Subject: Pan-tilt camera mount for our classroom robot cars

We lend small robot cars to schools and repair them in our own workshop. Pupils need to look around from the car, so we want a pan-tilt mount for its camera. We expect to fit 3,000 a year.

The camera is one we already stock: 5 g, on a 30 x 25 mm board with M2 fixing points at 25 x 23.2 mm. The lens is in the middle, and the cable plugs in at the back, near the top edge. Each axis should turn through 180 degrees, and the tilt must reach at least 30 degrees below level. A half turn should take no more than half a second. The car has two ordinary servo outputs, which share 5 V and 2 A (10 W), and a USB port for the camera.

The deck has M3 spacers 6 mm high. Some cars have two, 48.5 mm apart; others have four, in a 28 x 17 mm rectangle. Cables aside, the foot may take 70 x 35 mm of deck, and nothing may rise more than 105 mm above the deck at any tilt. With the camera but without its USB cable, the mount should stay under 60 g, or the car gets top-heavy.

It is used indoors, in dry classrooms, and children handle it. Assume a 10 N sideways knock on the camera. The frame must also survive the head jamming against something while the drive is at full effort. Pupils pull on the USB cable, and that pull must not reach the camera's plug.

Things will break. Our technicians should be able to change any single damaged piece with small hand tools and keep the rest.

**Design reasoning**

**What the head weighs, and what hits it**

The camera is only 5 g. With the frame that carries it, I expect about 16 g to tilt, centred no more than 30 mm from the tilt axis. Held level, that asks 0.016 x 9.81 x 0.030 = 0.005 N m. Gravity is hardly a load. The 10 N knock is the real one, and after it the servos' own stall torque.

The car gives servo pulses, so I use position servos. A geared stepper would need a driver and a home switch. A 9 g micro servo stalls at 0.16 N m, and I count on a third of that, 0.05 N m, as lasting torque: ten times the need. It turns 200 degrees on pulses of 0.5 to 2.5 ms and runs at 500 degrees/s unloaded, so a half turn takes 180/500 = 0.36 s. Two of them at stall draw 2 A at 4.8 V, so 2 x 5/4.8 = 2.08 A at the car's 5 V, just over what it gives. Using the same servo on both axes means the workshop stocks one kind.

**Pan below, tilt above, camera on arms**

The pan servo stands spline up and turns a platform. The platform carries two side plates, and the tilt servo lies between them.

I could put the camera on the tilt axis, which would balance it. But the servo takes 18.5 mm of the 49 mm between the side plates. The remaining 30.5 mm can't hold a 30 mm board, its arms and running gaps. At 0.005 N m, balance isn't worth a wider yoke. So the camera rides on two arms, 29.5 mm from the axis.

One arm would save over 4 g of plate, but the whole couple of a sideways knock, 10 N x 29.5 mm = 295 N mm, would then go into the tilt spline. A second arm 53 mm away takes a share on a plain 5.8 mm binding post, with about 295/53 = 5.6 N, or 7 N if the knock lands on the tip of the lens. The post guides that arm only radially. The arm can float 3.7 mm one way and 5.3 mm the other, so errors in width never pinch the tilt. The post's M4 screw has 0.3 mm of play in its hole, which lets me line the post up with the spline before clamping. A squeezed rubber ring under the head does the clamping and locks the screw.

For height, I let the pan servo hang through a window in the base, its ears on two 8 mm standoffs. It reaches 5 mm below the base, which leaves 1 mm above the deck on the 6 mm spacers. The tilt axis is then 47.5 mm above the deck and the head sweeps a radius of 44 mm, so the top is at about 92 mm. Standing the servo on the base would add 8 mm and use up most of the room left.

**Where the 180 degrees of tilt go**

I split the travel into 41 degrees forward of upright, looking down, and 139 back. Forward, the camera comes within about 4 degrees of the tilt servo. Backward, the idler arm comes down behind the platform, and at 139 degrees its edge is 1.3 mm from the platform's rear edge. That sets the axis height of 15.7 mm. Without the 4.2 mm foot under the side plates, the arm would hit at about 133 degrees.

The spline has 20 teeth, so the horn can only be set in steps of 18 degrees and may sit 9 off. The host's pulse limits are therefore set on each finished mount. A servo of exactly 180 degrees would keep only 171 of the tilt on the worst tooth, so I ask for one of 200, which narrows the choice.

**Seven plates from one sheet**

All the frame pieces are flat, so I mill them from 3 mm black polycarbonate. At 3,000 sets a year, seven moulds would be hard to justify, and spares come from the same cutting files. Bent aluminium would be tougher, but besides deburring it would need a finish for children's hands. Acrylic would cost less, as it leaves the laser with a smooth edge, but it is brittle, and a snapped plate can cut a pupil. Polycarbonate bends first. It has to be deburred, and a 1 mm cutter leaves R0.5 in the inside corners. The slots are therefore at least 0.5 mm longer than their tabs, and the tabs are relieved at their roots, so that they still go in square and all the way.

The arms decide the thickness. If the hub end held no moment, the inner slot, 24 mm out, would see 10 x 24 = 240 N mm. The section left there is 3.7 x 3 mm, or 5.55 mm³, so the nominal stress is 43 MPa, and polycarbonate yields at about 60. In 2 mm sheet, with the slot narrowed to suit, it would be about 77 MPa, and the arm would stay bent. Sharp slot corners would use up the margin at 3 mm too, so that slot is longer than its tab needs and has R1 corners. I estimate a peak of 65 MPa there, a little past yield, so the drive arm must be wider there, as the jam below also asks, and be tested.

Glued joints would be light, but the workshop couldn't undo them. I use tabs in slots, each pair pulled home by an M3 screw into a nut caught in a T-slot. Extruded sheet runs from 2.85 to 3.15 mm, so the slots are 3.3 mm wide. Screws stay free of threadlocker, which crazes polycarbonate, and are set to 0.03 N m for M2 and 0.05 N m for M3. The latter gives 0.05/(0.2 x 0.003) = 83 N of clamp. The pilots for the horn screws and the base's standoff holes are drilled.

**Cables that cross two axes**

The tilt servo's lead takes loose turns round the pan servo, and these open and close as it pans. The camera's USB cable is tied to the camera plate, the idler side plate and the base, so a tug from the car ends at the base. Between ties, a loop of about 90 mm crosses each axis. The servo plugs must sit on the car, out of the head's sweep.

**Putting it together**

Standoffs go on the base, then the pan servo goes in, lead first. The yoke is built on its own, with the cross horn screwed to the platform, and pressed on the pan spline while a 1.5 ms pulse holds mid-travel. The camera frame follows on the tilt spline, on the tooth that puts the arms nearest 49 degrees back. The post goes in last, then the remaining ties. With the head tilted away, a screwdriver reaches the pan centre screw from above. Once the tilt lead is unwound and the cable tie at the base is cut, the yoke lifts off whole.

**Against the brief**

The model below doesn't have these changes yet: a wider drive arm, a ring bearing, a pan clutch, servos that draw less at stall, and lighter plates. All five hold up its release.

- Foot: 60 x 28 mm with the cable tie, of the 70 x 35 mm allowed. Met.
- Fit: the base has M3 holes for both spacer patterns, and the camera plate holds the board at three of its four M2 points, 25 x 23.2 mm apart. Met.
- Height: about 92 mm at most, of 105 mm. Met.
- Mass: 20 g of polycarbonate (5,600 mm² x 3 mm x 1.20 g/cm³), 18 g of servos, 5 g of camera and 10 to 15 g of hardware and horns make 53 to 58 g. Under 60 g as modelled, but only just at the upper end, so it has to be weighed, and not with the ring bearing until plates are lightened.
- Pan, 180 degrees: met if the car's outputs give pulses from 0.5 to 2.5 ms, which is to be confirmed. On the worst tooth, the servo still has 200/2 - 9 = 91 degrees on each side of the car's centre line.
- Tilt, 180 degrees: met on the same pulses. It needs 180 + 2 x 9 = 198 degrees of the servo's 200.
- 30 degrees below level: met on the same pulses, with 41 on any tooth.
- Half turn in half a second: 0.36 s unloaded; to be tested with the head on.
- Supply: missed, as both servos stalled would take 2.08 A of the 2 A. The servo must be one that stalls below 1 A on 5 V, and the pair is to be tested. The camera takes its 0.12 A from USB.
- Jam at full drive: 160 N mm on a 7 x 3 mm arm, about 24 mm³ at the horn screw, is under 7 MPa, far below the yield of about 60. The frame meets it in tilt. In pan, with the head upright, a jam against the tip of the lens pushes it sideways with 160/19 = 8.4 N. A jam nearer the pan axis can push harder than the knock: 10 mm out, on the lens holder, with 160/10 = 16 N. The slot's peak would then be 65 x 16/10 = 104 MPa, so in pan the frame misses this. The drive arm, which takes all of that push, must be wider there, by an amount to be worked out for the hardest jam and tested. The idler arm must keep its width to clear the platform. The servo's plastic gears strip if forced past stall, and the car must cut the power.
- 10 N knock: missed. The pan servo's shaft is the only pan bearing, and upright the knock puts 10 N x 49 mm = 0.49 N m on it. I estimate that it bears about 3 N at the camera. The tilt servo's output also takes the whole 10 N endwise, which is to be tested. A ring bearing under the platform would need another plate of about 5 g, posts and the ring itself, which takes us to the 60 g limit or past it. Without it a knock may cost a pan servo, so it must go in, with screws that also hold the platform down, and the plates other than the arms must be lightened to stay under 60 g. By how much has to be worked out. The ring can't stop a knock from twisting the pan: with the head 90 degrees back, that is 10 N x 35 mm = 0.35 N m, over twice stall, and the gears may strip. So a clutch that slips just above stall must go between servo and platform, within the same 60 g.
- Cable pull: to be tested, along with the loop lengths.
- Repair: met with a screwdriver, small pliers for the tilt servo's nuts, and new cable ties. On the four-spacer cars, two of the deck screws lie under the platform at every pan angle, so the yoke has to come off first.

design.py (build123d, millimetres) builds the pieces and their assembly, and ends with product, the parts list, where each made piece names the folder of its shop programs. Its other words: bodies: what moves as one, the first standing still; joins: how the copies of a body hold; joints: a tree, each at 0 in the pose drawn; flexible: thin and springy; stops: copies that meet at the end of a range; couples: gears, screws, belts and cables; cables: drawn only; order: each copy with the way it comes from, and how far; show: about six seconds of the product at work; stands: false if it is held, hung or bolted down; mounted: what a wall, door or bench holds; comes_out: pulls right out; in_place: wound, tied or threaded where it sits; yearly: how many are made in a year; spec: the ratings, loads, sizes and flows of such a product; drives: what moves each axis; tools: tool points with their payload. Part 1 of 2:

FILE: design.py
"""Pan-tilt mount for a small USB camera: seven black polycarbonate plates, two SG90-size micro servos and a camera module."""

import math

from build123d import *


PAN = 13                    # the yoke, anticlockwise from the base
TILT = 13                   # the arms, back from upright
PAN_TRAVEL = 180
TILT_FORWARD = 41           # from upright, 4 short of the camera meeting the servo
TILT_BACK = 139             # 4 short of the arm meeting the platform
STALL = 0.16                # N m
KNOCK = 10                  # N, on the camera along the tilt axis, where no servo gives way

# Polycarbonate sheet and its joints
SHEET = 3
SHEET_TOLERANCE = 0.15      # either way: extruded sheet
CUT_PLAY = 0.3              # of a tab, hub, barrel or screw in what is cut for it
SLOT_W = SHEET + SHEET_TOLERANCE + CUT_PLAY / 2
SLOT_R = 0.5                # left by a 1 mm cutter
SLOT_PLAY = 0.5             # of a tab along its slot: lets the square corners of the thickest sheet pass
LEAD_IN = 0.3
INSIDE_R = 0.5
M2_CUT = 2 + CUT_PLAY
M3_CUT = 3 + CUT_PLAY
M4_CUT = 4 + CUT_PLAY       # its play sets the binding post in line with the spline
M2_DRILLED = 2.1
PILOT = 1.7                 # for the 2 mm tapping screws; a tighter one cracks polycarbonate
T_SLOT_DEPTH = 6
NUT_SEAT = 2.4              # from the plate's edge to its nut
NUT_POCKET = (5.7, 2.7)     # takes an M3 nut, ISO 4032
NUT_RELIEF_R = 0.5          # at the roots of the shoulders that the nut pulls on

# SG90 micro servo: z up from its bottom, output on the z axis, lead toward +x
SERVO_L = 23.2
SERVO_W = 12.2
SERVO_OFFSET = 5.7          # from the output to the middle of the case
SERVO_R = 0.8
PLAY = 0.2
M2_HOLE = 2 + PLAY
WALL = 0.75
CAP_TOP = 4.5
DECK = 15
EAR_UNDER = 16
EAR_TOP = 18.5
CASE_TOP = 23
HEAD_TOP = 27.2
SPLINE_TOP = 30.4
EAR_SPAN = 32.4
EAR_PITCH = 28.2
EAR_SLOT = 1.1
HEAD_D = 11.8
NOSE_D = 5.8                # the small boss over the gear pin
SPLINE_D = 4.8
SPLINE_ROOT = 4.4
SPLINE_TEETH = 20
JOURNAL_D = 5.4
CASE_SCREW = (1, 19)
CASE_SCREW_GRID = (20.6, 9.6)
CASE_SCREW_SEAT = 1
CASE_SCREW_THREAD = 5
CASE_POST_D = 2.2
CORE_D = 1.2                # one core of the flat lead
SERVO_END = SERVO_L / 2 - SERVO_OFFSET

# Inside the servo
STAGES = [(0.2, 9, 47), (0.25, 10, 38), (0.3, 8, 32), (0.4, 7, 23)]     # module, pinion, wheel: 261 to 1 in all
SHIFT = 0.5
PIN_X = -STAGES[3][0] * (STAGES[3][1] + STAGES[3][2]) / 2
MOTOR_X = PIN_X - STAGES[0][0] * (STAGES[0][1] + STAGES[0][2]) / 2
WHEEL_Z = [(16.4, 17.4), (17.8, 19), (19.4, 21), (21.4, 25.4)]
GEAR_TOP = [17.6, 19.2, 21.2, 26]       # of the motor's pinion and the three compound gears
RUN = 0.05                  # end float and running play
PIN_D = 1.2
PIN_Z = (DECK - 1.5, HEAD_TOP - 0.3)
POT_SHAFT_D = 1.3
POT_FLAT = 0.35
POT_SHAFT_TOP = 25
POT = (9, 4)                # square, high
POT_LEG_X = -3.6
POT_LEG_PITCH = 2.5
MOTOR_D = 10
MOTOR_FLATS = 8
MOTOR_SHAFT_D = 1
MOTOR_BUSH_D = 4
MOTOR_TAG_Y = 3.2
MOTOR_TAG_D = 0.8
MOTOR_BORE = (6.6, 4.2, 14.5)       # between the magnets: diameter, from, to
ARMATURE = (6.2, 6.7, 13.7)
SHAFT_FOOT = 2.6
PIN_RIB = (2.4, 2.5)
GEAR_HUB_D = 2
COLLAR_D = 6.6
WIPER = (5.6, 1)
POT_LEG_D = 0.6
CHIP = (4.9, 3.9, 1.45)
CHIP_X = -0.4
DRIVER = (18, 8.6, 0.8)
DRIVER_X = -6.4
DRIVER_TOP = 3.2
LEAD_Z = 3.1                # where the lead leaves the case

# Horns: z up from the face that lies on the plate
HORN_T = 1.4
HUB_D = 7
HUB_L = 3.2
HORN_SOCKET_TOP = -0.4
HORN_SCREW_SEAT = 0.4
HORN_RECESS_D = 4.8
HORN_TIP_R = 2.3
CROSS_LONG = 18
CROSS_SHORT = 9
CROSS_ROOT_R = 3.6
CROSS_SHORT_W = 4
CROSS_SCREW_R = 12
SINGLE_LONG = 16.5
SINGLE_ROOT_R = 3.8
SINGLE_NECK_R = 3
SINGLE_SCREW_R = 10.5
HORN_FACE = SPLINE_TOP - HORN_SOCKET_TOP

# Base and platform
BASE = (60, 25)
PLATFORM = (61, 26)
PLATE_R = 2
WINDOW = (SERVO_L + CUT_PLAY, 12.8)     # takes the SG90 case
LEAD_WAY = CORE_D + 0.1     # the base's window is so much longer than the case, to pass its lead
MOUNT_END_PITCH = 48.5      # holes for the host's M3 screws
MOUNT_GRID = (28, 17)
SPARE_GRID = (28, 12)
STANDOFF_L = 8
STANDOFF_D = 3.4
BASE_TOP = EAR_UNDER - STANDOFF_L

# Side plates: heights from the platform
SIDE_X = 24.5               # inner faces, from the pan axis
SIDE_L = 35
SIDE_H = 23
FOOT_L = 20
FOOT_H = 4.2
FOOT_TAB = 4
SERVO_SIDE_R = 3
IDLER_SIDE_R = 1.5
TILT_Z = FOOT_H + SIDE_H / 2

# Cradle: lengths from the tilt axis
ARM_W = 7
ARM_L = 41
ARM_EYE_D = 13.5
ARM_SLOT = (4.4, 1)         # length and corner radius of the slot nearer the axis, where an arm bends most
IDLER_PILOT_R = 6.5
OPTIC_R = 29.5
SPAN = 50                   # between the arms
WING_H = 14
WING_TAB = 3
WING_TAB_L = 3.6
PAD = (30, 28)
PAD_X = 29.7                # its middle, from the drive arm
NOTCH_X = 0.8               # left edge of the notch that the camera's plug passes
NOTCH_W = 12
NOTCH_DEPTH = 6.5
NOTCH_R = 1
NOTCH_FLOOR = PAD[1] / 2 - NOTCH_DEPTH
DRIVE_ARM_X = -SIDE_X - (HORN_FACE - EAR_TOP) + SHEET      # inner face

# A tie on each link holds the camera's cable; it goes through one hole and round the edge beside it
TIE_INSET = (SIDE_L - EAR_PITCH) / 2        # from that edge to the hole, as at the idler side plate's spare ear hole
TIE_STRAP = (1.8, 0.8)
TIE_HEAD = (2.4, 2.8, 3)
CRADLE_TIE_X = 10.5         # under the notch
BASE_TIE_X = 4              # behind the servo

# Binding post
POST_D = 5.8
POST_L = 12
POST_EDGE = 0.1
POST_HEAD = (10, 1.6)
POST_THREAD = 8             # M4
POST_SCREW_L = 10
RING = (4, 2)               # snug on the screw's shank
RING_SQUEEZED = 1.5         # three quarters of a turn from touching: the ring alone clamps the plate, with about 35 N, and locks the screw

# Camera module: x to the right, y up, z toward the scene, from the back of the board
BOARD = (30, 25, 1)
BOARD_GRID = (25, 23.2)
CAMERA_SCREWS = [(sx * BOARD_GRID[0] / 2, sy * BOARD_GRID[1] / 2) for sx, sy in ((-1, 1), (-1, -1), (1, -1))]
PAD_HOLE = 0.8
PAD_D = 1.5
PLATING = 0.05
LAND = (0.8, 0.7, 0.12)     # tinned, where no part is fitted
EDGE_ROW = 11.6             # rows of pads along the top and the bottom
LAMP_X = 14.2               # places for six lamps
LAMP_STEP = 7.2
PITCH = 2.54
LAMPS = [(sx * LAMP_X, k * LAMP_STEP) for sx in (-1, 1) for k in (1, 0, -1)]
LAMP_PADS = [(x, y + s * PITCH / 2) for x, y in LAMPS for s in (1, -1)]
PH_PITCH = 2                # JST PH, four ways
SOCKET_X = 7
SOCKET_PINS = [(SOCKET_X + (k - 1.5) * PH_PITCH, EDGE_ROW) for k in range(4)]
SPARE_PADS = [(7.2 + k * PH_PITCH, -EDGE_ROW) for k in (-1, 0, 1)]
LIGHT_PADS = [(-9.8, -8.4), (-7.6, -10.6)]
MICROPHONE_PADS = [(10.3, 6.6), (10.9, 4.8)]
EMPTY_PADS = LAMP_PADS + SPARE_PADS + LIGHT_PADS + MICROPHONE_PADS
SQUARE_PADS = LAMP_PADS[::2] + SPARE_PADS[1:2]
ROUND_PADS = [at for at in EMPTY_PADS if at not in SQUARE_PADS]
CRYSTAL = (3.2, 2.5, 0.8)
CRYSTAL_AT = (1.1, 10.5)
SENSOR = (5, 5, 0.9)
SPARE_CHIPS = [(-9, 10.6), (-11.8, -5.9), *[(10.6 + k * 1.5, -6.4) for k in (-1, 0, 1)]]      # empty places of the lamps' circuit
SPARE_TRANSISTORS = [(-9.4, -4.8, 90), (-3.5, -9.8, 180)]      # x, y, turned
LANDS = [Pos(x, y + side * 0.65) for x, y in SPARE_CHIPS for side in (-1, 1)] + [
    Pos(x, y) * Rot(0, 0, turn) * Pos(leg) for x, y, turn in SPARE_TRANSISTORS for leg in ((1, 0.95), (1, -0.95), (-1, 0))]
BRIDGE = (5, 5, 0.9)        # USB video chip, on the back
BRIDGE_AT = (-4.4, 6)
SOCKET = (9.9, 4.5, 6)
SOCKET_Y = EDGE_ROW - 0.55
SOCKET_FLOOR = 1.5
PLUG = (8.7, 3.3, 6.8)
HOLDER_W = 13.6
HOLDER_BASE = 3.4
HOLDER_D = 13.2
HOLDER_H = 8.3
HOLDER_PITCH = 18
HOLDER_EAR = (4.2, 3.7)
HOLDER_SCREW = (1.6, 4)
HOLDER_HOLE = 1.8
SENSOR_ROOM = 2.4
LENS_THREAD = 12            # M12 x 0.5, S-mount
LENS_PITCH = 0.5
LENS_D = 14
LENS_NECK_D = 13.4
LENS_Z = (4, 8.7, 14.2)     # tail, shoulder and front, from the board's face
GLASS_D = 6.2
GLASS_Z = 10.9

# Screws and nuts: heads and nuts as across, high
M2_HEAD = (3.5, 1.3)        # JIS B 1111 pan head
M3_HEAD = (5.8, 1.3)        # wafer head
STANDOFF_SCREW_L = 6
BOARD_SCREW_L = 4
EAR_SCREW_L = 8
T_SCREW_L = 8
ARM_SCREW_L = 8
PLATFORM_SCREW_L = 5        # only its lead-in passes the sheet
CENTRE_SCREW_L = 4
FLANGE = (5, 0.4)
M2_NUT = (4, 1.6)
M3_NUT = (5.5, 2.4)

# Plugs at the ends of the leads
SERVO_PLUG = (7.8, 2.6, 14)     # three ways at 2.54
PLUG_COLLAR = (0.3, 3.5)        # proud, long
CONTACT_W = 1.5
CONTACT_Z = (2.4, 12.5)
USB_SHELL = (12, 4.5, 12)       # USB 2.0 type A
USB_GRIP = (15, 7, 15)
USB_TAIL = 3
USB_CABLE_D = 2.2
USB_CORE_D = 0.7

ON_FLOOR = (Align.CENTER, Align.CENTER, Align.MIN)
HANGING = (Align.CENTER, Align.CENTER, Align.MAX)


def level(z):
    return Plane.XY.offset(z)


def polar(radius, angle):
    return radius * math.cos(angle), radius * math.sin(angle)


# ---------------------------------------------------------------- polycarbonate plates


def t_slot():
    """Channel and nut pocket for an M3 screw that enters the edge at the origin, along +y."""
    with BuildSketch() as slot:
        with Locations((0, NUT_SEAT)):
            Rectangle(*NUT_POCKET, align=(Align.CENTER, Align.MIN))
        fillet(slot.vertices().group_by(Axis.Y)[-1], INSIDE_R)
        RectangleRounded(M3_CUT, 2 * T_SLOT_DEPTH, INSIDE_R)        # half of it lies outside the edge
        with Locations((0, NUT_SEAT + NUT_RELIEF_R)):
            SlotCenterToCenter(NUT_POCKET[0], 2 * NUT_RELIEF_R)
    return slot.sketch


def tabs(edge, width, length):
    """Two tabs, flush with the ends of an edge on the x axis, that point to -y."""
    with BuildSketch() as pair:
        with GridLocations(edge - width, 0, 2, 1):
            Rectangle(width, length, align=(Align.CENTER, Align.MAX))
        chamfer(pair.vertices().group_by(Axis.Y)[0], LEAD_IN)
    return pair.sketch


def tab_roots(edge, width):
    """Reliefs for the cutter at the inner roots of those tabs, cut from the tabs so that the edge keeps its seat."""
    with BuildSketch() as roots:
        with Locations((0, 0.1 - INSIDE_R)):
            with GridLocations(edge - 2 * width, 0, 2, 1):
                Circle(INSIDE_R)
    return roots.sketch


def tab_slots(edge, width):
    """What takes those tabs and the screw between them."""
    with BuildSketch() as slots:
        with GridLocations(edge - width, 0, 2, 1):
            RectangleRounded(width + SLOT_PLAY, SLOT_W, SLOT_R)
        Circle(M3_CUT / 2)
    return slots.sketch


def side_outline(corner):
    """A side plate, standing on the x axis."""
    with BuildSketch() as side:
        with Locations((0, TILT_Z)):
            RectangleRounded(SIDE_L, SIDE_H, corner)
        Rectangle(FOOT_L, FOOT_H, align=(Align.CENTER, Align.MIN))
        fillet([v for v in side.vertices() if math.isclose(abs(v.X), FOOT_L / 2) and v.Y > FOOT_H / 2], INSIDE_R)
        add(tabs(FOOT_L, FOOT_TAB, SHEET))
        add(tab_roots(FOOT_L, FOOT_TAB), mode=Mode.SUBTRACT)
        add(t_slot(), mode=Mode.SUBTRACT)
    return side.sketch


def arm_outline(eye_hole):
    """An arm, along +y from the tilt axis."""
    to_tab = (WING_H - WING_TAB) / 2
    with BuildSketch() as arm:
        Circle(ARM_EYE_D / 2)
        Rectangle(ARM_W, ARM_L, align=(Align.CENTER, Align.MIN))
        fillet([v for v in arm.vertices() if 1 < v.Y < ARM_EYE_D], INSIDE_R)
        Circle(eye_hole / 2, mode=Mode.SUBTRACT)
        with Locations((0, OPTIC_R)):
            Circle(M3_CUT / 2, mode=Mode.SUBTRACT)
        with Locations((0, OPTIC_R + to_tab)):
            RectangleRounded(SLOT_W, WING_TAB + SLOT_PLAY, SLOT_R, mode=Mode.SUBTRACT)       # locates the camera plate
        with Locations((0, OPTIC_R - to_tab)):
            RectangleRounded(SLOT_W, *ARM_SLOT, mode=Mode.SUBTRACT)
    return arm.sketch


def make_base():
    with BuildPart() as base:
        with BuildSketch():
            RectangleRounded(*BASE, PLATE_R)
            RectangleRounded(SERVO_L + LEAD_WAY, WINDOW[1], INSIDE_R, mode=Mode.SUBTRACT)
            with Locations((BASE_TIE_X, BASE[1] / 2 - TIE_INSET)):
                Circle(M2_CUT / 2, mode=Mode.SUBTRACT)
            with GridLocations(MOUNT_END_PITCH, 0, 2, 1):
                Circle(M3_CUT / 2, mode=Mode.SUBTRACT)
            with GridLocations(*MOUNT_GRID, 2, 2):
                Circle(M3_CUT / 2, mode=Mode.SUBTRACT)
        extrude(amount=SHEET)
        with GridLocations(EAR_PITCH, 0, 2, 1):
            Hole(M2_DRILLED / 2)        # drilled, which leaves a whole seat for standoff and screw head beside the window
    return base.part


def make_platform():
    with BuildPart() as platform:
        with BuildSketch():
            RectangleRounded(*PLATFORM, PLATE_R)
            Circle((HUB_D + CUT_PLAY) / 2, mode=Mode.SUBTRACT)
            with GridLocations(*SPARE_GRID, 2, 2):
                Circle(M3_CUT / 2, mode=Mode.SUBTRACT)
            with GridLocations(2 * SIDE_X + SHEET, 0, 2, 1):
                add(tab_slots(FOOT_L, FOOT_TAB), rotation=90, mode=Mode.SUBTRACT)
        extrude(amount=SHEET)
        with GridLocations(2 * CROSS_SCREW_R, 0, 2, 1):
            Hole(PILOT / 2)
    return platform.part


def make_servo_side_plate():
    with BuildPart() as plate:
        with BuildSketch():
            add(side_outline(SERVO_SIDE_R))
            with Locations((0, TILT_Z)):
                RectangleRounded(*WINDOW, INSIDE_R, mode=Mode.SUBTRACT)
                with GridLocations(EAR_PITCH, 0, 2, 1):
                    Circle(M2_CUT / 2, mode=Mode.SUBTRACT)
        extrude(amount=SHEET)
    return plate.part


def make_idler_side_plate():
    """Its holes are mirrored, so that it fits either way round."""
    with BuildPart() as plate:
        with BuildSketch():
            add(side_outline(IDLER_SIDE_R))
            with Locations((0, TILT_Z)):
                with GridLocations(2 * SERVO_OFFSET, 0, 2, 1):
                    Circle(M4_CUT / 2, mode=Mode.SUBTRACT)
                with GridLocations(EAR_PITCH, 0, 2, 1):
                    Circle(M2_CUT / 2, mode=Mode.SUBTRACT)
        extrude(amount=SHEET)
    return plate.part


def make_drive_arm():
    with BuildPart() as arm:
        with BuildSketch():
            add(arm_outline(HUB_D + CUT_PLAY))
        extrude(amount=SHEET)
        with Locations((0, SINGLE_SCREW_R)):
            Hole(PILOT / 2)
    return arm.part


def make_idler_arm():
    with BuildPart() as arm:
        with BuildSketch():
            add(arm_outline(POST_D + CUT_PLAY))
        extrude(amount=SHEET)
        with Locations((0, IDLER_PILOT_R)):
            Hole(PILOT / 2)
    return arm.part


def make_camera_plate():
    """Its origin lies on the optical axis."""
    with BuildPart() as plate:
        with BuildSketch() as outline:
            Rectangle(*PAD)
            with Locations((NOTCH_X, PAD[1] / 2)):
                RectangleRounded(NOTCH_W, 2 * NOTCH_DEPTH, NOTCH_R, align=(Align.MIN, Align.CENTER), mode=Mode.SUBTRACT)
            with Locations((-PAD_X, 0)):
                Rectangle(SPAN, WING_H, align=(Align.MIN, Align.CENTER))
            fillet([v for v in outline.vertices() if math.isclose(abs(v.Y), WING_H / 2) and abs(v.X) < PAD[0] / 2 + 1], INSIDE_R)
            for x, turn in ((-PAD_X, -90), (SPAN - PAD_X, 90)):
                with Locations((x, 0)):
                    add(tabs(WING_H, WING_TAB, WING_TAB_L), rotation=turn)
                    add(tab_roots(WING_H, WING_TAB), rotation=turn, mode=Mode.SUBTRACT)
                    add(t_slot(), rotation=turn, mode=Mode.SUBTRACT)
            with Locations(*CAMERA_SCREWS, (CRADLE_TIE_X, NOTCH_FLOOR - TIE_INSET)):
                Circle(M2_CUT / 2, mode=Mode.SUBTRACT)
        extrude(amount=SHEET)
    return plate.part


# ---------------------------------------------------------------- camera module, bought complete, and its cable


def make_camera_board():
    with BuildPart() as board:
        with BuildSketch():
            Rectangle(*BOARD[:2])
            for turn in (90, -90):
                with Locations(*[(x, math.copysign(BOARD_GRID[1] / 2 + M2_HOLE / 2, turn)) for x in (-BOARD_GRID[0] / 2, BOARD_GRID[0] / 2)]):
                    SlotCenterToCenter(M2_HOLE, M2_HOLE, rotation=turn, mode=Mode.SUBTRACT)
        extrude(amount=BOARD[2])
        with GridLocations(HOLDER_PITCH, 0, 2, 1):
            Hole(HOLDER_HOLE / 2)
        with Locations(*EMPTY_PADS, *SOCKET_PINS):
            Hole(PAD_HOLE / 2)
    return board.part


def plated_hole(outline):
    """The copper of an empty hole: its wall, and a pad on each face of the board."""
    with BuildPart() as pad:
        Cylinder(PAD_HOLE / 2, BOARD[2], align=ON_FLOOR)
        for z in (-PLATING, BOARD[2]):
            extrude(level(z) * outline, PLATING)
        Hole(PAD_HOLE / 2 - PLATING)
    return pad.part


def make_round_pad():
    return plated_hole(Circle(PAD_D / 2))


def make_square_pad():
    return plated_hole(Rectangle(PAD_D, PAD_D))


def make_solder_land():
    with BuildPart() as land:
        with BuildSketch():
            RectangleRounded(*LAND[:2], 0.1)
        extrude(amount=LAND[2])
    return land.part


def make_bridge_chip():
    with BuildPart() as chip:
        Box(*BRIDGE, align=HANGING)
    return chip.part


def make_crystal():
    with BuildPart() as crystal:
        with BuildSketch():
            RectangleRounded(*CRYSTAL[:2], 0.2)
        extrude(amount=CRYSTAL[2] - 0.15)
        with BuildSketch():
            RectangleRounded(CRYSTAL[0] - 0.5, CRYSTAL[1] - 0.5, 0.2)       # lid
        extrude(amount=CRYSTAL[2])
    return crystal.part


def make_image_sensor():
    with BuildPart() as sensor:
        Box(*SENSOR, align=ON_FLOOR)
        with Locations((0, 0, SENSOR[2])):
            Box(3.2, 2.4, 0.1, align=HANGING, mode=Mode.SUBTRACT)      # window over the pixels
    return sensor.part


def make_lens_holder():
    with BuildPart() as holder:
        with BuildSketch():
            RectangleRounded(HOLDER_W, HOLDER_W, 0.5)
        extrude(amount=HOLDER_BASE)
        with BuildSketch():
            SlotCenterToCenter(HOLDER_PITCH, HOLDER_EAR[0])
        extrude(amount=HOLDER_EAR[1])
        Cylinder(HOLDER_D / 2, HOLDER_H, align=ON_FLOOR)
        Box(LENS_THREAD + 0.2, LENS_THREAD + 0.2, SENSOR_ROOM, align=ON_FLOOR, mode=Mode.SUBTRACT)
        Hole(LENS_THREAD / 2)
        with GridLocations(HOLDER_PITCH, 0, 2, 1):
            Hole(HOLDER_SCREW[0] / 2)
    return holder.part


def make_lens_barrel():
    tail, shoulder, front = LENS_Z
    with BuildPart() as barrel:
        with BuildSketch(Plane.XZ):
            Polygon((GLASS_D / 2 - 0.3, tail), (LENS_THREAD / 2 - LEAD_IN, tail), (LENS_THREAD / 2, tail + LEAD_IN), (LENS_THREAD / 2, shoulder),
                    (LENS_NECK_D / 2, shoulder), (LENS_D / 2, front - 0.2), (LENS_D / 2 - 0.2, front),
                    (LENS_D / 2 - 0.4, front), (GLASS_D / 2, GLASS_Z + 0.5), (GLASS_D / 2 - 0.3, GLASS_Z + 0.5), (GLASS_D / 2 - 0.3, GLASS_Z),
                    (GLASS_D / 2, GLASS_Z), (GLASS_D / 2, tail + 1), (GLASS_D / 2 - 0.3, tail + 1), align=None)
        revolve(axis=Axis.Z)
    return barrel.part


def make_lens_glass():
    with BuildPart() as glass:
        with BuildSketch(Plane.XZ):
            with BuildLine():
                Polyline((0, GLASS_Z + 0.6), (0, LENS_Z[0] + 1), (GLASS_D / 2, LENS_Z[0] + 1), (GLASS_D / 2, GLASS_Z), (GLASS_D / 2 - 0.3, GLASS_Z))
                TangentArc((0, GLASS_Z + 0.6), (GLASS_D / 2 - 0.3, GLASS_Z), tangent=(1, 0))
            make_face()
        revolve(axis=Axis.Z)
    return glass.part


def make_camera_socket():
    """JST B4B-PH-K housing, on the back of the board."""
    with BuildPart() as socket:
        Box(*SOCKET, align=HANGING)
        with Locations((0, 0, -SOCKET_FLOOR)):
            Box(PLUG[0] + 0.1, PLUG[1] + 0.1, SOCKET[2], align=HANGING, mode=Mode.SUBTRACT)
            with Locations((0, -SOCKET[1] / 2)):
                Box(2 * PH_PITCH + 0.1, 2, SOCKET[2], align=HANGING, mode=Mode.SUBTRACT)     # keyway
        with Locations((0, EDGE_ROW - SOCKET_Y)), GridLocations(PH_PITCH, 0, 4, 1):
            Hole(PAD_HOLE / 2 - 0.1)
    return socket.part


def make_socket_pin():
    """With its cone of solder on the front of the board."""
    r, face = PAD_HOLE / 2, BOARD[2]
    with BuildPart() as pin:
        with BuildSketch(Plane.XZ):
            Polygon((0, -5), (r - 0.1, -5), (r - 0.1, 0), (r, 0), (r, face), (r + 0.3, face), (r - 0.1, face + 0.7), (r - 0.1, face + 1.1), (0, face + 1.3), align=None)
        revolve(axis=Axis.Z)
    return pin.part


def make_camera_plug():
    # JST PHR-4
    with BuildPart() as plug:
        Box(*PLUG, align=HANGING)
        chamfer(plug.edges().group_by(Axis.Z)[-1], LEAD_IN)
        with Locations((0, -PLUG[1] / 2, -LEAD_IN)):
            Box(2 * PH_PITCH, 1, PLUG[2] - LEAD_IN, align=HANGING)      # key
        with Locations((0, 0, -PLUG[2])):
            Box(SOCKET[0], SOCKET[1], 0.8, align=ON_FLOOR)
        with Locations((0, EDGE_ROW - SOCKET_Y)), GridLocations(PH_PITCH, 0, 4, 1):
            Hole(PAD_HOLE / 2 - 0.1, 4)
    return plug.part


def make_cable_tie():
    """Drawn tight round a strip of sheet and the cable, which runs along z on the strip's +x side; the tail is cut off."""
    width, thick = TIE_STRAP
    with BuildPart() as tie:
        with Locations((-SHEET, SHEET / 2)):
            Box(*TIE_HEAD, align=(Align.MAX, Align.MIN, Align.CENTER))
        for out, mode in ((thick, Mode.ADD), (0, Mode.SUBTRACT)):
            with BuildSketch() as loop:
                with Locations(((USB_CABLE_D - SHEET) / 2, 0)):
                    Rectangle(SHEET + USB_CABLE_D + 2 * out, SHEET + 2 * out)
                fillet(loop.vertices().group_by(Axis.X)[-1], USB_CABLE_D / 2 + out)
                if out:
                    fillet(loop.vertices().group_by(Axis.X)[0], out)
            extrude(amount=width / 2, both=True, mode=mode)
    return tie.part


def make_usb_grip():
    with BuildPart() as grip:
        with BuildSketch():
            RectangleRounded(*USB_GRIP[:2], 2)
        extrude(amount=USB_GRIP[2])
        chamfer(grip.edges().group_by(Axis.Z)[0], 1.5)
        Cone(USB_CABLE_D / 2 + 0.4, USB_CABLE_D / 2 + 0.8, USB_TAIL, align=HANGING)
    return grip.part


def make_usb_shell():
    with BuildPart() as shell:
        with BuildSketch(level(USB_GRIP[2])):
            RectangleRounded(*USB_SHELL[:2], 0.4)
        extrude(amount=USB_SHELL[2])
        with Locations((0, 0.95, USB_GRIP[2] + USB_SHELL[2])):
            Box(USB_SHELL[0] - 0.6, 2, 9, align=HANGING, mode=Mode.SUBTRACT)
    return shell.part


# ---------------------------------------------------------------- SG90 servo, bought complete


def case_outline(inset=0):
    with BuildSketch() as outline:
        with Locations((-SERVO_OFFSET, 0)):
            RectangleRounded(SERVO_L - 2 * inset, SERVO_W - 2 * inset, SERVO_R - inset / 2)
    return outline.sketch


def case_corners():
    return [(sx * CASE_SCREW_GRID[0] / 2 - SERVO_OFFSET, sy * CASE_SCREW_GRID[1] / 2) for sx in (-1, 1) for sy in (-1, 1)]


def case_room():
    """The inside of the case, between the four screw posts."""
    with BuildSketch() as room:
        add(case_outline(WALL))
        with Locations(*case_corners()):
            Circle(CASE_POST_D / 2, mode=Mode.SUBTRACT)
    return room.sketch


def head_outline(inset=0):
    with BuildSketch() as outline:
        Circle(HEAD_D / 2 - inset)
        with Locations((PIN_X / 2, 0)):
            SlotCenterToCenter(-PIN_X, NOSE_D - 2 * inset)
    return outline.sketch


def motor_outline(inset=0):
    with BuildSketch() as outline:
        Circle(MOTOR_D / 2 - inset)
        Rectangle(MOTOR_FLATS - 2 * inset, MOTOR_D, mode=Mode.INTERSECT)
    return outline.sketch


def gear_outline(stage, pinion):
    """Involute teeth of 20 degrees, the first on +x. Pinions are shifted out and wheels in."""
    module, teeth, shift = STAGES[stage][0], STAGES[stage][1 if pinion else 2], SHIFT if pinion else -SHIFT
    pressure, pitch_r = math.radians(20), module * teeth / 2
    base_r, root_r, tip_r = pitch_r * math.cos(pressure), pitch_r + (shift - 1.2) * module, pitch_r + (shift + (0.8 if pinion else 0.95)) * module
    involute = lambda a: math.tan(a) - a
    half = lambda r: (math.pi / 2 + 2 * shift * math.tan(pressure) - 0.08) / teeth + involute(pressure) - involute(math.acos(min(base_r / r, 1)))
    radii = [root_r, (root_r + tip_r) / 2, tip_r]
    with BuildSketch() as outline:
        with BuildLine():
            for k in range(teeth):
                middle, step = 2 * math.pi * k / teeth, 2 * math.pi / teeth
                rise, fall = ([polar(r, middle + side * half(r)) for r in radii] for side in (-1, 1))
                ThreePointArc(*rise)
                Line(rise[-1], fall[-1])
                ThreePointArc(*fall)
                Line(fall[0], polar(root_r, middle + step - half(root_r)))
        make_face()
    return outline.sketch


def spline_outline():
    """The SG90's output spline, 4.8 across."""
    with BuildSketch() as outline:
        Polygon(*[polar((SPLINE_ROOT if k % 2 else SPLINE_D) / 2, math.pi * k / SPLINE_TEETH) for k in range(2 * SPLINE_TEETH)], align=None)
    return outline.sketch


def keyed_outline():
    with BuildSketch() as outline:
        Circle(POT_SHAFT_D / 2)
        with Locations((POT_FLAT, 0)):
            Rectangle(POT_SHAFT_D, POT_SHAFT_D, align=(Align.MIN, Align.CENTER), mode=Mode.SUBTRACT)
    return outline.sketch


def make_servo_bottom_cap():
    with BuildPart() as cap:
        extrude(case_outline(), CAP_TOP)
        fillet(cap.edges().group_by(Axis.Z)[0], 0.4)
        chamfer(cap.edges().group_by(Axis.Z)[-1], 0.15)
        extrude(level(WALL) * case_room(), CAP_TOP, mode=Mode.SUBTRACT)
        with Locations((SERVO_END, 0, LEAD_Z - CORE_D / 2 - 0.1)):
            Box(3 * WALL, 3 * CORE_D + PLAY, CAP_TOP, align=ON_FLOOR, mode=Mode.SUBTRACT)      # notch for the lead
        with Locations(Plane.XY.reverse()), Locations(*[(x, -y) for x, y in case_corners()]):
            CounterBoreHole(CASE_SCREW[0] / 2 + RUN, 0.9, CASE_SCREW_SEAT)
    return cap.part


def make_servo_middle_case():
    with BuildPart() as case:
        extrude(level(CAP_TOP) * case_outline(), EAR_UNDER - CAP_TOP)
        extrude(level(CAP_TOP) * case_room(), DECK - CAP_TOP, mode=Mode.SUBTRACT)
        with Locations((PIN_X, 0, DECK)):
            Box(PIN_RIB[0], SERVO_W - WALL, PIN_RIB[1], align=HANGING)       # rib that holds the gear pin
        with Locations((PIN_X, 0, PIN_Z[0])):
            Cylinder(PIN_D / 2, DECK, align=ON_FLOOR, mode=Mode.SUBTRACT)
        Hole(POT_SHAFT_D / 2 + RUN)
        with Locations((MOTOR_X, 0)):
            Hole(MOTOR_BUSH_D / 2)
        with Locations(*case_corners()):
            Hole(CASE_SCREW[0] / 2 + RUN)
    return case.part


def make_servo_top_case():
    with BuildPart() as case:
        extrude(level(EAR_UNDER) * case_outline(), CASE_TOP - EAR_UNDER)
        fillet(case.edges().group_by(Axis.Z)[-1], 0.1)
        with BuildSketch(level(EAR_UNDER)):
            with Locations((-SERVO_OFFSET, 0)):
                RectangleRounded(EAR_SPAN, SERVO_W, 0.5)
                with GridLocations(EAR_PITCH, 0, 2, 1):
                    Circle(M2_HOLE / 2, mode=Mode.SUBTRACT)
                with GridLocations(EAR_SPAN, 0, 2, 1):
                    Rectangle(EAR_SPAN - EAR_PITCH, EAR_SLOT, mode=Mode.SUBTRACT)
        extrude(amount=EAR_TOP - EAR_UNDER)
        extrude(level(CASE_TOP - WALL) * head_outline(), HEAD_TOP - CASE_TOP + WALL)
        fillet(case.edges().group_by(Axis.Z)[-1], 0.3)
        extrude(level(EAR_UNDER) * case_room(), CASE_TOP - WALL - EAR_UNDER, mode=Mode.SUBTRACT)
        extrude(level(EAR_TOP) * head_outline(WALL), GEAR_TOP[3] + RUN - EAR_TOP, mode=Mode.SUBTRACT)
        Hole(JOURNAL_D / 2 + RUN)
        with Locations((PIN_X, 0, PIN_Z[1])):
            Cylinder(PIN_D / 2, 2, align=HANGING, mode=Mode.SUBTRACT)
        with Locations(*[(x, y, EAR_UNDER) for x, y in case_corners()]):
            Cylinder(CASE_SCREW[0] / 2, CASE_SCREW_THREAD, align=ON_FLOOR, mode=Mode.SUBTRACT)
    return case.part


def make_servo_motor():
    """Can, magnets and brush cap, with two tags through the driver board."""
    with BuildPart() as motor:
        extrude(level(DRIVER_TOP) * motor_outline(), DECK - DRIVER_TOP)
        with Locations((0, 0, DECK)):
            Cylinder(MOTOR_BUSH_D / 2, EAR_UNDER - DECK, align=ON_FLOOR)
        with Locations((0, 0, DRIVER_TOP)):
            Cylinder(MOTOR_BUSH_D / 2, DRIVER[2] + 0.4, align=HANGING)
            with GridLocations(0, 2 * MOTOR_TAG_Y, 1, 2):
                Cylinder(MOTOR_TAG_D / 2, DRIVER[2] + 0.6, align=HANGING)
        with Locations((0, 0, MOTOR_BORE[1])):
            Cylinder(MOTOR_BORE[0] / 2, MOTOR_BORE[2] - MOTOR_BORE[1], align=ON_FLOOR, mode=Mode.SUBTRACT)
        with Locations((0, 0, SHAFT_FOOT - RUN)):
            Cylinder(MOTOR_SHAFT_D / 2 + RUN / 2, EAR_UNDER, align=ON_FLOOR, mode=Mode.SUBTRACT)
    return motor.part


def make_servo_rotor():
    """Shaft, commutator and three-pole armature."""
    with BuildPart() as rotor:
        with Locations((0, 0, SHAFT_FOOT)):
            Cylinder(MOTOR_SHAFT_D / 2, GEAR_TOP[0] - SHAFT_FOOT, align=ON_FLOOR)
        with Locations((0, 0, MOTOR_BORE[1] + RUN)):
            Cylinder(MOTOR_SHAFT_D, MOTOR_BORE[2] - MOTOR_BORE[1] - 2 * RUN, align=ON_FLOOR)
        with BuildSketch(level(ARMATURE[1])):
            Circle(ARMATURE[0] / 2)
            with PolarLocations(ARMATURE[0] / 2, 3):
                Rectangle(ARMATURE[0] / 2, 0.8, mode=Mode.SUBTRACT)
        extrude(amount=ARMATURE[2] - ARMATURE[1])
    return rotor.part


def make_servo_pinion():
    with BuildPart() as pinion:
        extrude(level(WHEEL_Z[0][0] - 0.2) * gear_outline(0, True), GEAR_TOP[0] - WHEEL_Z[0][0] + 0.2)
        with Locations((0, 0, GEAR_TOP[0])):
            Hole(MOTOR_SHAFT_D / 2)
    return pinion.part


def compound_gear(stage, foot, bore):
    """The wheel of one stage under the pinion of the next, on a hub that stands at foot."""
    under, over = WHEEL_Z[stage]
    with BuildPart() as gear:
        extrude(level(under) * gear_outline(stage, False), over - under)
        extrude(level(over) * gear_outline(stage + 1, True), GEAR_TOP[stage + 1] - over)
        with Locations((0, 0, foot + RUN)):
            Cylinder(GEAR_HUB_D / 2, under - foot, align=ON_FLOOR)
        with Locations((0, 0, over)):
            Hole((bore + RUN) / 2)
    return gear.part


def make_servo_first_gear():
    return compound_gear(0, EAR_UNDER, PIN_D)


def make_servo_second_gear():
    return compound_gear(1, EAR_UNDER, POT_SHAFT_D)


def make_servo_third_gear():
    return compound_gear(2, GEAR_TOP[1], PIN_D)


def make_servo_output_gear():
    under, over = WHEEL_Z[3]
    with BuildPart() as gear:
        extrude(level(under) * gear_outline(3, False), over - under)
        with Locations((0, 0, over)):
            Cylinder(COLLAR_D / 2, GEAR_TOP[3] - over, align=ON_FLOOR)      # thrust collar
            Cylinder(JOURNAL_D / 2, HEAD_TOP - over, align=ON_FLOOR)
        with Locations((0, 0, GEAR_TOP[2] + RUN)):
            Cylinder(GEAR_HUB_D / 2, under - GEAR_TOP[2], align=ON_FLOOR)
        extrude(level(HEAD_TOP) * spline_outline(), SPLINE_TOP - HEAD_TOP)
        extrude(level(GEAR_TOP[2]) * keyed_outline(), POT_SHAFT_TOP - GEAR_TOP[2], mode=Mode.SUBTRACT)
        with Locations((0, 0, SPLINE_TOP)):
            Hole(1, CENTRE_SCREW_L + 0.5)
    return gear.part


def make_servo_gear_pin():
    with BuildPart() as pin:
        with Locations((0, 0, PIN_Z[0])):
            Cylinder(PIN_D / 2, PIN_Z[1] - PIN_Z[0], align=ON_FLOOR)
        chamfer(pin.edges().filter_by(GeomType.CIRCLE), 0.15)
    return pin.part


def make_servo_potentiometer():
    with BuildPart() as pot:
        with BuildSketch(level(DECK)) as outline:
            Rectangle(POT[0], POT[0])
            chamfer(outline.vertices().group_by(Axis.X)[-1], 2)
        extrude(amount=-POT[1])
        with Locations((POT_LEG_X, 0, DECK - POT[1])), GridLocations(0, POT_LEG_PITCH, 1, 3):
            Cylinder(POT_LEG_D / 2, DECK - POT[1] - DRIVER_TOP + DRIVER[2], align=HANGING)
        with Locations((0, 0, DECK)):
            CounterBoreHole(POT_SHAFT_D / 2 + RUN / 2, WIPER[0] / 2 + PLAY, WIPER[1] + 2 * RUN)
    return pot.part


def make_servo_potentiometer_shaft():
    """With the disc that carries the wiper."""
    with BuildPart() as shaft:
        with Locations((0, 0, DECK - POT[1])):
            Cylinder(POT_SHAFT_D / 2, GEAR_TOP[2] - DECK + POT[1], align=ON_FLOOR)
        with Locations((0, 0, DECK - RUN)):
            Cylinder(WIPER[0] / 2, WIPER[1], align=HANGING)
        extrude(level(GEAR_TOP[2]) * keyed_outline(), POT_SHAFT_TOP - GEAR_TOP[2])
    return shaft.part


def make_servo_driver_board():
    with BuildPart() as board:
        with BuildSketch(level(DRIVER_TOP)) as outline:
            with Locations((DRIVER_X, 0)):
                Rectangle(*DRIVER[:2])
            chamfer(outline.vertices().group_by(Axis.X)[0], 1.5)
        extrude(amount=-DRIVER[2])
        with Locations((MOTOR_X, 0)):
            Hole(MOTOR_BUSH_D / 2)
            with GridLocations(0, 2 * MOTOR_TAG_Y, 1, 2):
                Hole(MOTOR_TAG_D / 2)
        with Locations((POT_LEG_X, 0)), GridLocations(0, POT_LEG_PITCH, 1, 3):
            Hole(POT_LEG_D / 2)
    return board.part


def make_servo_chip():
    """SOP-8, on the underside of the driver board."""
    with BuildPart() as chip:
        with Locations((CHIP_X, 0, DRIVER_TOP - DRIVER[2])):
            Box(*CHIP, align=HANGING)
            with GridLocations(PITCH / 2, 0, 4, 1):
                Box(0.4, CHIP[1] + 2, 0.3, align=HANGING)      # legs
    return chip.part


def make_servo_plug():
    """Three-way socket housing at 2.54, from the end that its lead enters."""
    width, thick, length = SERVO_PLUG
    with BuildPart() as plug:
        Box(width, thick, length, align=ON_FLOOR)
        chamfer(plug.edges().filter_by(Axis.Z).group_by(Axis.Y)[-1], 0.4)
        with Locations((0, PLUG_COLLAR[0] / 2)):
            Box(width + PLUG_COLLAR[0], thick + PLUG_COLLAR[0], PLUG_COLLAR[1], align=ON_FLOOR)
        with GridLocations(PITCH, 0, 3, 1):
            Box(1.8, 1.8, CONTACT_Z[0] - 0.3, align=ON_FLOOR, mode=Mode.SUBTRACT)
            Box(1.3, 1.3, length, align=ON_FLOOR, mode=Mode.SUBTRACT)
            with Locations((0, 0, CONTACT_Z[0])):
                Box(CONTACT_W, CONTACT_W, CONTACT_Z[1] - CONTACT_Z[0], align=ON_FLOOR, mode=Mode.SUBTRACT)
            with Locations((0, thick / 2, 0.6 * length)):
                Box(1.2, thick, 4.5, mode=Mode.SUBTRACT)      # windows of the contacts' latches
    return plug.part


def make_plug_contact():
    with BuildPart() as contact:
        with Locations((0, 0, CONTACT_Z[0])):
            Box(CONTACT_W, CONTACT_W, CONTACT_Z[1] - CONTACT_Z[0], align=ON_FLOOR)
        with Locations((0, 0, CONTACT_Z[1])):
            Box(0.64, 0.64, 6, align=HANGING, mode=Mode.SUBTRACT)      # takes a 0.64 square header pin
    return contact.part


def horn(outline, screws):
    with BuildPart() as part:
        extrude(outline, HORN_T)
        fillet(part.edges().group_by(Axis.Z)[-1], 0.3)
        Cylinder(HUB_D / 2, HUB_L, align=HANGING)
        chamfer(part.edges().group_by(Axis.Z)[0], LEAD_IN)
        extrude(level(HORN_SOCKET_TOP) * spline_outline(), -HUB_L, mode=Mode.SUBTRACT)
        with Locations((0, 0, -HUB_L)):
            Cone(SPLINE_D / 2 + 0.2, SPLINE_ROOT / 2 - 0.1, 0.5, align=ON_FLOOR, mode=Mode.SUBTRACT)
        with Locations((0, 0, HORN_T)):
            CounterBoreHole(M2_HOLE / 2, HORN_RECESS_D / 2, HORN_T - HORN_SCREW_SEAT)
        with Locations(*screws):
            Hole(M2_HOLE / 2)
    return part.part


def horn_arm(root_r, length):
    """A tapered arm along +x, round at both ends."""
    reach = length - HORN_TIP_R
    side = math.acos((root_r - HORN_TIP_R) / reach)
    (x0, y0), (x1, y1) = polar(root_r, side), polar(HORN_TIP_R, side)
    with BuildSketch() as arm:
        with BuildLine():
            ThreePointArc((x0, y0), (-root_r, 0), (x0, -y0))
            Line((x0, -y0), (reach + x1, -y1))
            ThreePointArc((reach + x1, -y1), (length, 0), (reach + x1, y1))
            Line((reach + x1, y1), (x0, y0))
        make_face()
    return arm.sketch


def make_cross_horn():
    with BuildSketch() as outline:
        with PolarLocations(0, 2):
            add(horn_arm(CROSS_ROOT_R, CROSS_LONG))
        SlotOverall(2 * CROSS_SHORT, CROSS_SHORT_W, rotation=90)
        fillet([v for v in outline.vertices() if abs(v.X) < CROSS_SHORT_W and abs(v.Y) < CROSS_ROOT_R + 1], 1)
    return horn(outline.sketch, [(-CROSS_SCREW_R, 0), (CROSS_SCREW_R, 0)])


def make_single_horn():
    with BuildSketch() as outline:
        add(horn_arm(SINGLE_NECK_R, SINGLE_LONG))
        Circle(SINGLE_ROOT_R)
        fillet([v for v in outline.vertices() if 1 < v.X < SINGLE_ROOT_R and abs(v.Y) > 1], 4)
    return horn(outline.sketch, [(SINGLE_SCREW_R, 0)])


# ---------------------------------------------------------------- hardware


def screw(d, length, head_d, head_h, flange=None, pointed=False):
    """A cross-recessed screw that bears at z = 0 and points to -z."""
    tip = [(0, -length), (0.15, -length), (d / 2, d - length)] if pointed else [(0, -length), (0.38 * d, -length), (d / 2, 0.12 * d - length)]
    seat = [(flange[0] / 2, 0), (flange[0] / 2, flange[1]), (head_d / 2, flange[1])] if flange else [(head_d / 2, 0)]
    rim, cross = (head_d / 2, 0.45 * head_h), min(0.58 * head_d, 1.1 * d)
    with BuildPart() as part:
        with BuildSketch(Plane.XZ):
            with BuildLine():
                Polyline((0.2 * head_d, head_h), (0, head_h), *tip, (d / 2, 0), *seat, rim)
                TangentArc((0.2 * head_d, head_h), rim, tangent=(1, 0))
            make_face()
        revolve(axis=Axis.Z)
        for plane in (Plane.XZ, Plane.YZ):
            with BuildSketch(plane):
                Polygon((-cross / 2, head_h), (-cross / 6, 0.15 * head_h), (cross / 6, 0.15 * head_h), (cross / 2, head_h), align=None)
            extrude(amount=cross / 9, both=True, mode=Mode.SUBTRACT)
    return part.part


def make_standoff_screw():
    return screw(2, STANDOFF_SCREW_L, *M2_HEAD)


def make_board_screw():
    return screw(2, BOARD_SCREW_L, *M2_HEAD)


def make_ear_screw():
    return screw(2, EAR_SCREW_L, *M2_HEAD)


def make_t_slot_screw():
    return screw(3, T_SCREW_L, *M3_HEAD)


def make_arm_screw():
    return screw(2, ARM_SCREW_L, M2_HEAD[0], 1.7, FLANGE, pointed=True)


def make_platform_screw():
    return screw(2, PLATFORM_SCREW_L, M2_HEAD[0], 1.7, FLANGE)


def make_centre_screw():
    return screw(2, CENTRE_SCREW_L, 3.2, 1.1)


def make_holder_screw():
    return screw(*HOLDER_SCREW, 2.8, 0.9)


def make_servo_case_screw():
    return screw(*CASE_SCREW, 1.7, 0.7)


def make_post_screw():
    return screw(4, POST_SCREW_L, *POST_HEAD)

def nut(d, flats, height):
    with BuildPart() as part:
        with BuildSketch():
            RegularPolygon(flats / 2, 6, major_radius=False)
        extrude(amount=height)
        with BuildSketch(Plane.XZ):
            Polygon((d / 2, 0), (flats / 2, 0), (0.6 * flats, 0.06 * flats), (0.6 * flats, height - 0.06 * flats), (flats / 2, height), (d / 2, height), align=None)
        revolve(axis=Axis.Z, mode=Mode.INTERSECT)
    return part.part


def make_m2_nut():
    return nut(2, *M2_NUT)


def make_m3_nut():
    return nut(3, *M3_NUT)


def make_standoff():
    with BuildPart() as standoff:
        with BuildSketch():
            with BuildLine():
                Spline(*[polar(STANDOFF_D / 2 - 0.08 * (k % 2), math.pi * k / 16) for k in range(32)], periodic=True)      # straight knurl
            make_face()
        extrude(amount=STANDOFF_L)
        Hole(1)
    return standoff.part


def make_binding_post():
    """It stands on the end of its barrel."""
    with BuildPart() as post:
        Cylinder(POST_D / 2, POST_L, align=ON_FLOOR)
        with Locations((0, 0, POST_L)):
            Cylinder(POST_HEAD[0] / 2, POST_HEAD[1], align=ON_FLOOR)
        chamfer(post.edges().group_by(Axis.Z)[-1], 0.8)
        chamfer(post.edges().group_by(Axis.Z)[0], POST_EDGE)
        Hole(2, POST_THREAD)
    return post.part


def make_post_ring():
    with BuildPart() as ring:
        Torus(sum(RING) / 2, RING[1] / 2)
    return ring.part


# ---------------------------------------------------------------- places

FLIP = Rot(180, 0, 0)
YOKE = Pos(0, 0, HORN_FACE) * Rot(0, 0, PAN)                    # top of the platform, on the pan axis
CRADLE = YOKE * Pos(0, SERVO_OFFSET, TILT_Z) * Rot(-TILT, 0, 0)  # on the tilt axis, z along the arms
PAN_SERVO = Location()
TILT_SERVO = YOKE * Plane((EAR_TOP - SIDE_X, SERVO_OFFSET, TILT_Z), x_dir=(0, 1, 0), z_dir=(-1, 0, 0)).location
SERVOS = [PAN_SERVO, TILT_SERVO]
OUTPUT_ANGLES = [PAN, TILT - 90]
OUTPUTS = [servo * Rot(0, 0, angle) for servo, angle in zip(SERVOS, OUTPUT_ANGLES)]
HORNS = [output * Pos(0, 0, HORN_FACE) for output in OUTPUTS]
EARS = [Pos(side * EAR_PITCH / 2 - SERVO_OFFSET, 0) for side in (-1, 1)]
CAMERA_PLATE = CRADLE * Pos(DRIVE_ARM_X + PAD_X, SHEET / 2, OPTIC_R) * Plane.XZ.location
CAMERA = CAMERA_PLATE * Pos(0, 0, SHEET + STANDOFF_L)
BOARD_FACE = CAMERA * Pos(0, 0, BOARD[2])
POST = YOKE * Pos(SIDE_X, SERVO_OFFSET, TILT_Z) * Rot(0, -90, 0)

# The ties, on the camera plate's back and on the rear edges of idler side plate and base
TIES = {"cradle": CAMERA_PLATE * Plane((CRADLE_TIE_X, NOTCH_FLOOR - SHEET / 2, 0), x_dir=(0, 0, -1), z_dir=(-1, 0, 0)).location,
        "yoke": YOKE * Plane((SIDE_X + SHEET / 2, SIDE_L / 2, TILT_Z), x_dir=(0, 1, 0), z_dir=(0, 0, -1)).location,
        "base": Plane((BASE_TIE_X - SERVO_OFFSET, BASE[1] / 2, BASE_TOP - SHEET / 2), x_dir=(0, 1, 0), z_dir=(-1, 0, 0)).location}

# The four T-slot joints: origin on the edge of the slotted plate, z out of that edge, x square to the plate
T_JOINTS = [YOKE * Pos(side * (SIDE_X + SHEET / 2), 0) * FLIP for side in (-1, 1)] + [
    CRADLE * Plane((DRIVE_ARM_X + x, 0, OPTIC_R), x_dir=(0, 1, 0), z_dir=(side, 0, 0)).location for x, side in ((0, -1), (SPAN, 1))]


def gear_places(servo, angle):
    """Pinion, first, second and third gear, each turned into mesh with the one that it drives."""
    places, x = [], 0
    for (_, pinion, wheel), next_x in zip(STAGES[::-1], (PIN_X, 0, PIN_X, MOTOR_X)):
        toward = 0 if next_x > x else 180
        angle, x = (toward + 180 + 180 / pinion - (angle - toward) * wheel / pinion) % 360, next_x
        places.insert(0, servo * Pos(x, 0) * Rot(0, 0, angle))
    return places


GEARS = [gear_places(servo, angle) for servo, angle in zip(SERVOS, OUTPUT_ANGLES)]

# ---------------------------------------------------------------- leads


def spot(place, *at):
    return list((place * Pos(*at)).position) if at else list(place.position)


def way(place, *direction):
    return list((place * Pos(*direction)).position - place.position)


def resting(x, y, floor, along, across):
    """The place of a servo plug whose tip rests at the height floor."""
    along = Vector(along).normalized()
    turned = Plane((x, y, 0), x_dir=Vector(across) - along * along.dot(Vector(across)), z_dir=along).location
    return Pos(0, 0, floor - (turned * make_servo_plug()).bounding_box().min.Z) * turned


SERVO_PLUGS = [resting(-34, -15, 0, (-0.7, -0.5, -0.5), (-0.6, 0, 0.8)), resting(-19.5, 11, BASE_TOP, (-0.5, -0.1, -0.9), (0.7, 0.5, -0.4))]
USB_PLUG_PLACE = Pos(-0.5, 31.5, USB_GRIP[1] / 2) * Plane.YZ.location
UP, DOWN, LEFT, RIGHT, FRONT, BACK = (0, 0, 1), (0, 0, -1), (-1, 0, 0), (1, 0, 0), (0, -1, 0), (0, 1, 0)
CORE_COLOURS = {-1: "#6b2f26 plastic", 0: "#d8201c plastic", 1: "#f28a1c plastic"}      # ground, supply, pulse


def station(body, place, at, along, across=UP, pitch=CORE_D):
    """A point on a lead: its body, where it lies, where it heads, and the step from core to core."""
    along, across = Vector(way(place, *along)).normalized(), Vector(way(place, *across))
    return body, Vector(spot(place, *at)), along, (across - along * along.dot(across)).normalized() * pitch


def on_base(*rows):
    return [station("base", PAN_SERVO, *row) for row in rows]


def out_of_servo(body, servo, side, droop=0):
    """From the pads of the driver board out through the notch."""
    return [station(body, servo, (DRIVER_X + DRIVER[0] / 2 - 1, 0, DRIVER_TOP + CORE_D / 2), RIGHT, (0, side, 0)),
            station(body, servo, (SERVO_END, 0, LEAD_Z), (1, 0, -droop), (0, side, 0))]


def into_plug(plug):
    return [station("base", plug, (0, 0, z), UP, RIGHT, PITCH) for z in (0, CONTACT_Z[0])]


def winding(left, right, radius, heights):
    """One clockwise turn round the pan servo, from behind its right end."""
    rows = [((right, radius), RIGHT), ((right + radius, 0), FRONT), ((right, -radius), LEFT), ((left, -radius), LEFT), ((left - radius, 0), BACK), ((left, radius), RIGHT)]
    return on_base(*[((*at, z), along) for (at, along), z in zip(rows, heights)])


PAN_LEAD = out_of_servo("base", PAN_SERVO, -1, 0.35) + on_base(      # it dips under the head of the base's screw
    ((11.5, -5.5, 1.2), (0.1, -1, 0.05), LEFT), ((12.5, -11.5, 2), (0.4, -1, 0.05), LEFT), ((16, -16.3, 7), (0.3, 0, 1), LEFT),
    ((17.5, -11.5, 12.2), (0, 1, 0.3), (-1, 0, 0.5)), ((15.5, -1, 14.2), (-0.2, 1, 0.1)), ((8, 8, 13), (-1, 0.1, -0.1)), ((-17, 8.5, 10.5), LEFT),
    ((-25.5, 2, 11.5), (-0.5, -1, 0.2)), ((-28.5, -8, 13), (-0.4, -1, 0), (-0.3, 0, 1))) + into_plug(SERVO_PLUGS[0])

# Three loose turns round the pan servo hold about 30 of slack, of which a quarter turn of the yoke takes half at most.
TILT_LEAD = [
    *out_of_servo("yoke", TILT_SERVO, 1),
    station("yoke", YOKE, (-9.8, 16.5, 11), DOWN, FRONT), station("yoke", YOKE, (-10, 13.4, 2.5), DOWN, RIGHT),
    station("yoke", YOKE, (-8.5, 14.3, -2.5), (0.6, 0.1, -1), (1, 0, 0.6)), station("yoke", YOKE, (-2, 13.2, -5.5), (1, -0.3, 0)),
    *winding(-10, 1.5, 7, (25, 25, 25, 25, 25, 24.8))[1:],
    *winding(-13.4, 2, 8, (22, 21.8, 21.5, 21.4, 21.8, 21.8)),
    *on_base(((7, 8.5, 17.5), (1, 0, -0.1)), ((14.8, 0, 18), (0, -1, 0.2)), ((7, -9, 20), (-1, -0.1, -0.15)), ((-2, -9.8, 16.8), (-1, 0, -0.5), (0, -1, 0.2)),
             ((-15, -8.5, 13), LEFT, DOWN), ((-23.3, -1, 13.8), BACK, DOWN), ((-14, 10.5, 14), (1, 0.4, 0), (0.2, -0.5, -1)),
             ((-7, 13, 20), (0, 0.2, 1), FRONT), ((-12.5, 13, 25.3), (-1, -0.1, 0), (0.3, -1, 0))),
    *into_plug(SERVO_PLUGS[1])]


def in_tie(body, sense=1):
    """The two points at which the camera's cable passes the tie on that body."""
    return [(body, TIES[body], (USB_CABLE_D / 2, 0, sense * z), (0, 0, sense), (0, sense, 0)) for z in (-TIE_STRAP[0], TIE_STRAP[0])]


# The camera's cable is tied to each link, so a pull from the host ends at the base, and a loop behind the idler side crosses each axis,
# outboard of all that the cradle sweeps. The loops are about 90 long; full tilt needs 69, and full pan 64
CAMERA_JACKET = [station(*point, USB_CORE_D / 2) for point in (
    *in_tie("cradle", -1),
    ("cradle", CRADLE, (14.7, 4.9, 37.6), (1, 0.75, 0.85), UP),
    ("yoke", YOKE, (38, 45.5, 36.5), (1, -0.95, -1), RIGHT), ("yoke", YOKE, (32, 27, 28), (-0.8, -1, -0.1), RIGHT),
    *in_tie("yoke"),
    ("yoke", YOKE, (44, 34, -8), (0.15, -0.1, -1), RIGHT), ("base", PAN_SERVO, (6.2, 15.9, 7.6), (-1, -0.9, -0.5), DOWN),
    *in_tie("base"),
    ("base", PAN_SERVO, (-11.3, 18.1, 5.5), (-0.6, 1, -0.15), DOWN), ("base", PAN_SERVO, (-11.3, 27, 4), (0.6, 1, -0.15), DOWN),
    ("base", USB_PLUG_PLACE, (0, 0, -USB_TAIL), UP, FRONT))]
BARE_CORES = [station("cradle", CAMERA, (SOCKET_X, SOCKET_Y, -SOCKET_FLOOR - PLUG[2]), DOWN, LEFT, PH_PITCH),
              station("cradle", CAMERA_PLATE, (-3, 10, -2), (-0.8, -1, 0), (-0.6, 1, 0), 1.2),
              station("cradle", CAMERA_PLATE, (-1, 2.5, -2), (1, -0.6, 0), (0.3, 1, 0), USB_CORE_D)]
USB_COLOURS = {1.5: "black plastic", 0.5: "white plastic", -0.5: "green plastic", -1.5: "red plastic"}      # ground, D-, D+, 5 V


def cable(d, finish, stations, k=0):
    return {"d": d, "finish": finish, "through": [[body, list(at + step * k), list(along)] for body, at, along, step in stations]}


CABLES = [
    *[cable(CORE_D, colour, lead, k) for lead in (PAN_LEAD, TILT_LEAD) for k, colour in CORE_COLOURS.items()],
    cable(USB_CABLE_D, "black rubber", CAMERA_JACKET),
    *[cable(USB_CORE_D, colour, BARE_CORES + CAMERA_JACKET, k) for k, colour in USB_COLOURS.items()],
]

# ---------------------------------------------------------------- product


def plate(folder):
    return {"folder": folder, "material": "PC", "finish": "black plastic"}


def tapped(d, pitch, z0, z1, x=0, y=0):
    return {"male": False, "d": d, "pitch": pitch, "from": [x, y, z0], "to": [x, y, z1]}


def bought(name, material, finish, grams=None, threads=None):
    return {"bought": name, "material": material, "finish": finish, **({"grams": grams} if grams else {}), **({"threads": threads} if threads else {})}


def bought_screw(name, d, pitch, length, start=0):
    return bought(name, "cold-heading steel C10C", "nickel", threads=[{"male": True, "d": d, "pitch": pitch, "from": [0, 0, -start], "to": [0, 0, -length]}])


SG90 = "SG90-size micro servo 4.8 V 1 A, 0.16 N m, 200 degrees on 0.5 to 2.5 ms, 9 g"
MODULE = "USB camera module 30 x 25, UVC 640 x 480, 5 V 0.6 W, with M12 lens and JST PH socket"
LEAD_PLUG = "servo lead plug, 3 ways at 2.54, 3 A"
USB_PLUG = "USB-A plug of the camera cable"
CASE_BLUE, GEAR_WHITE = "#2446dc translucent plastic", "#f2f0ea plastic"
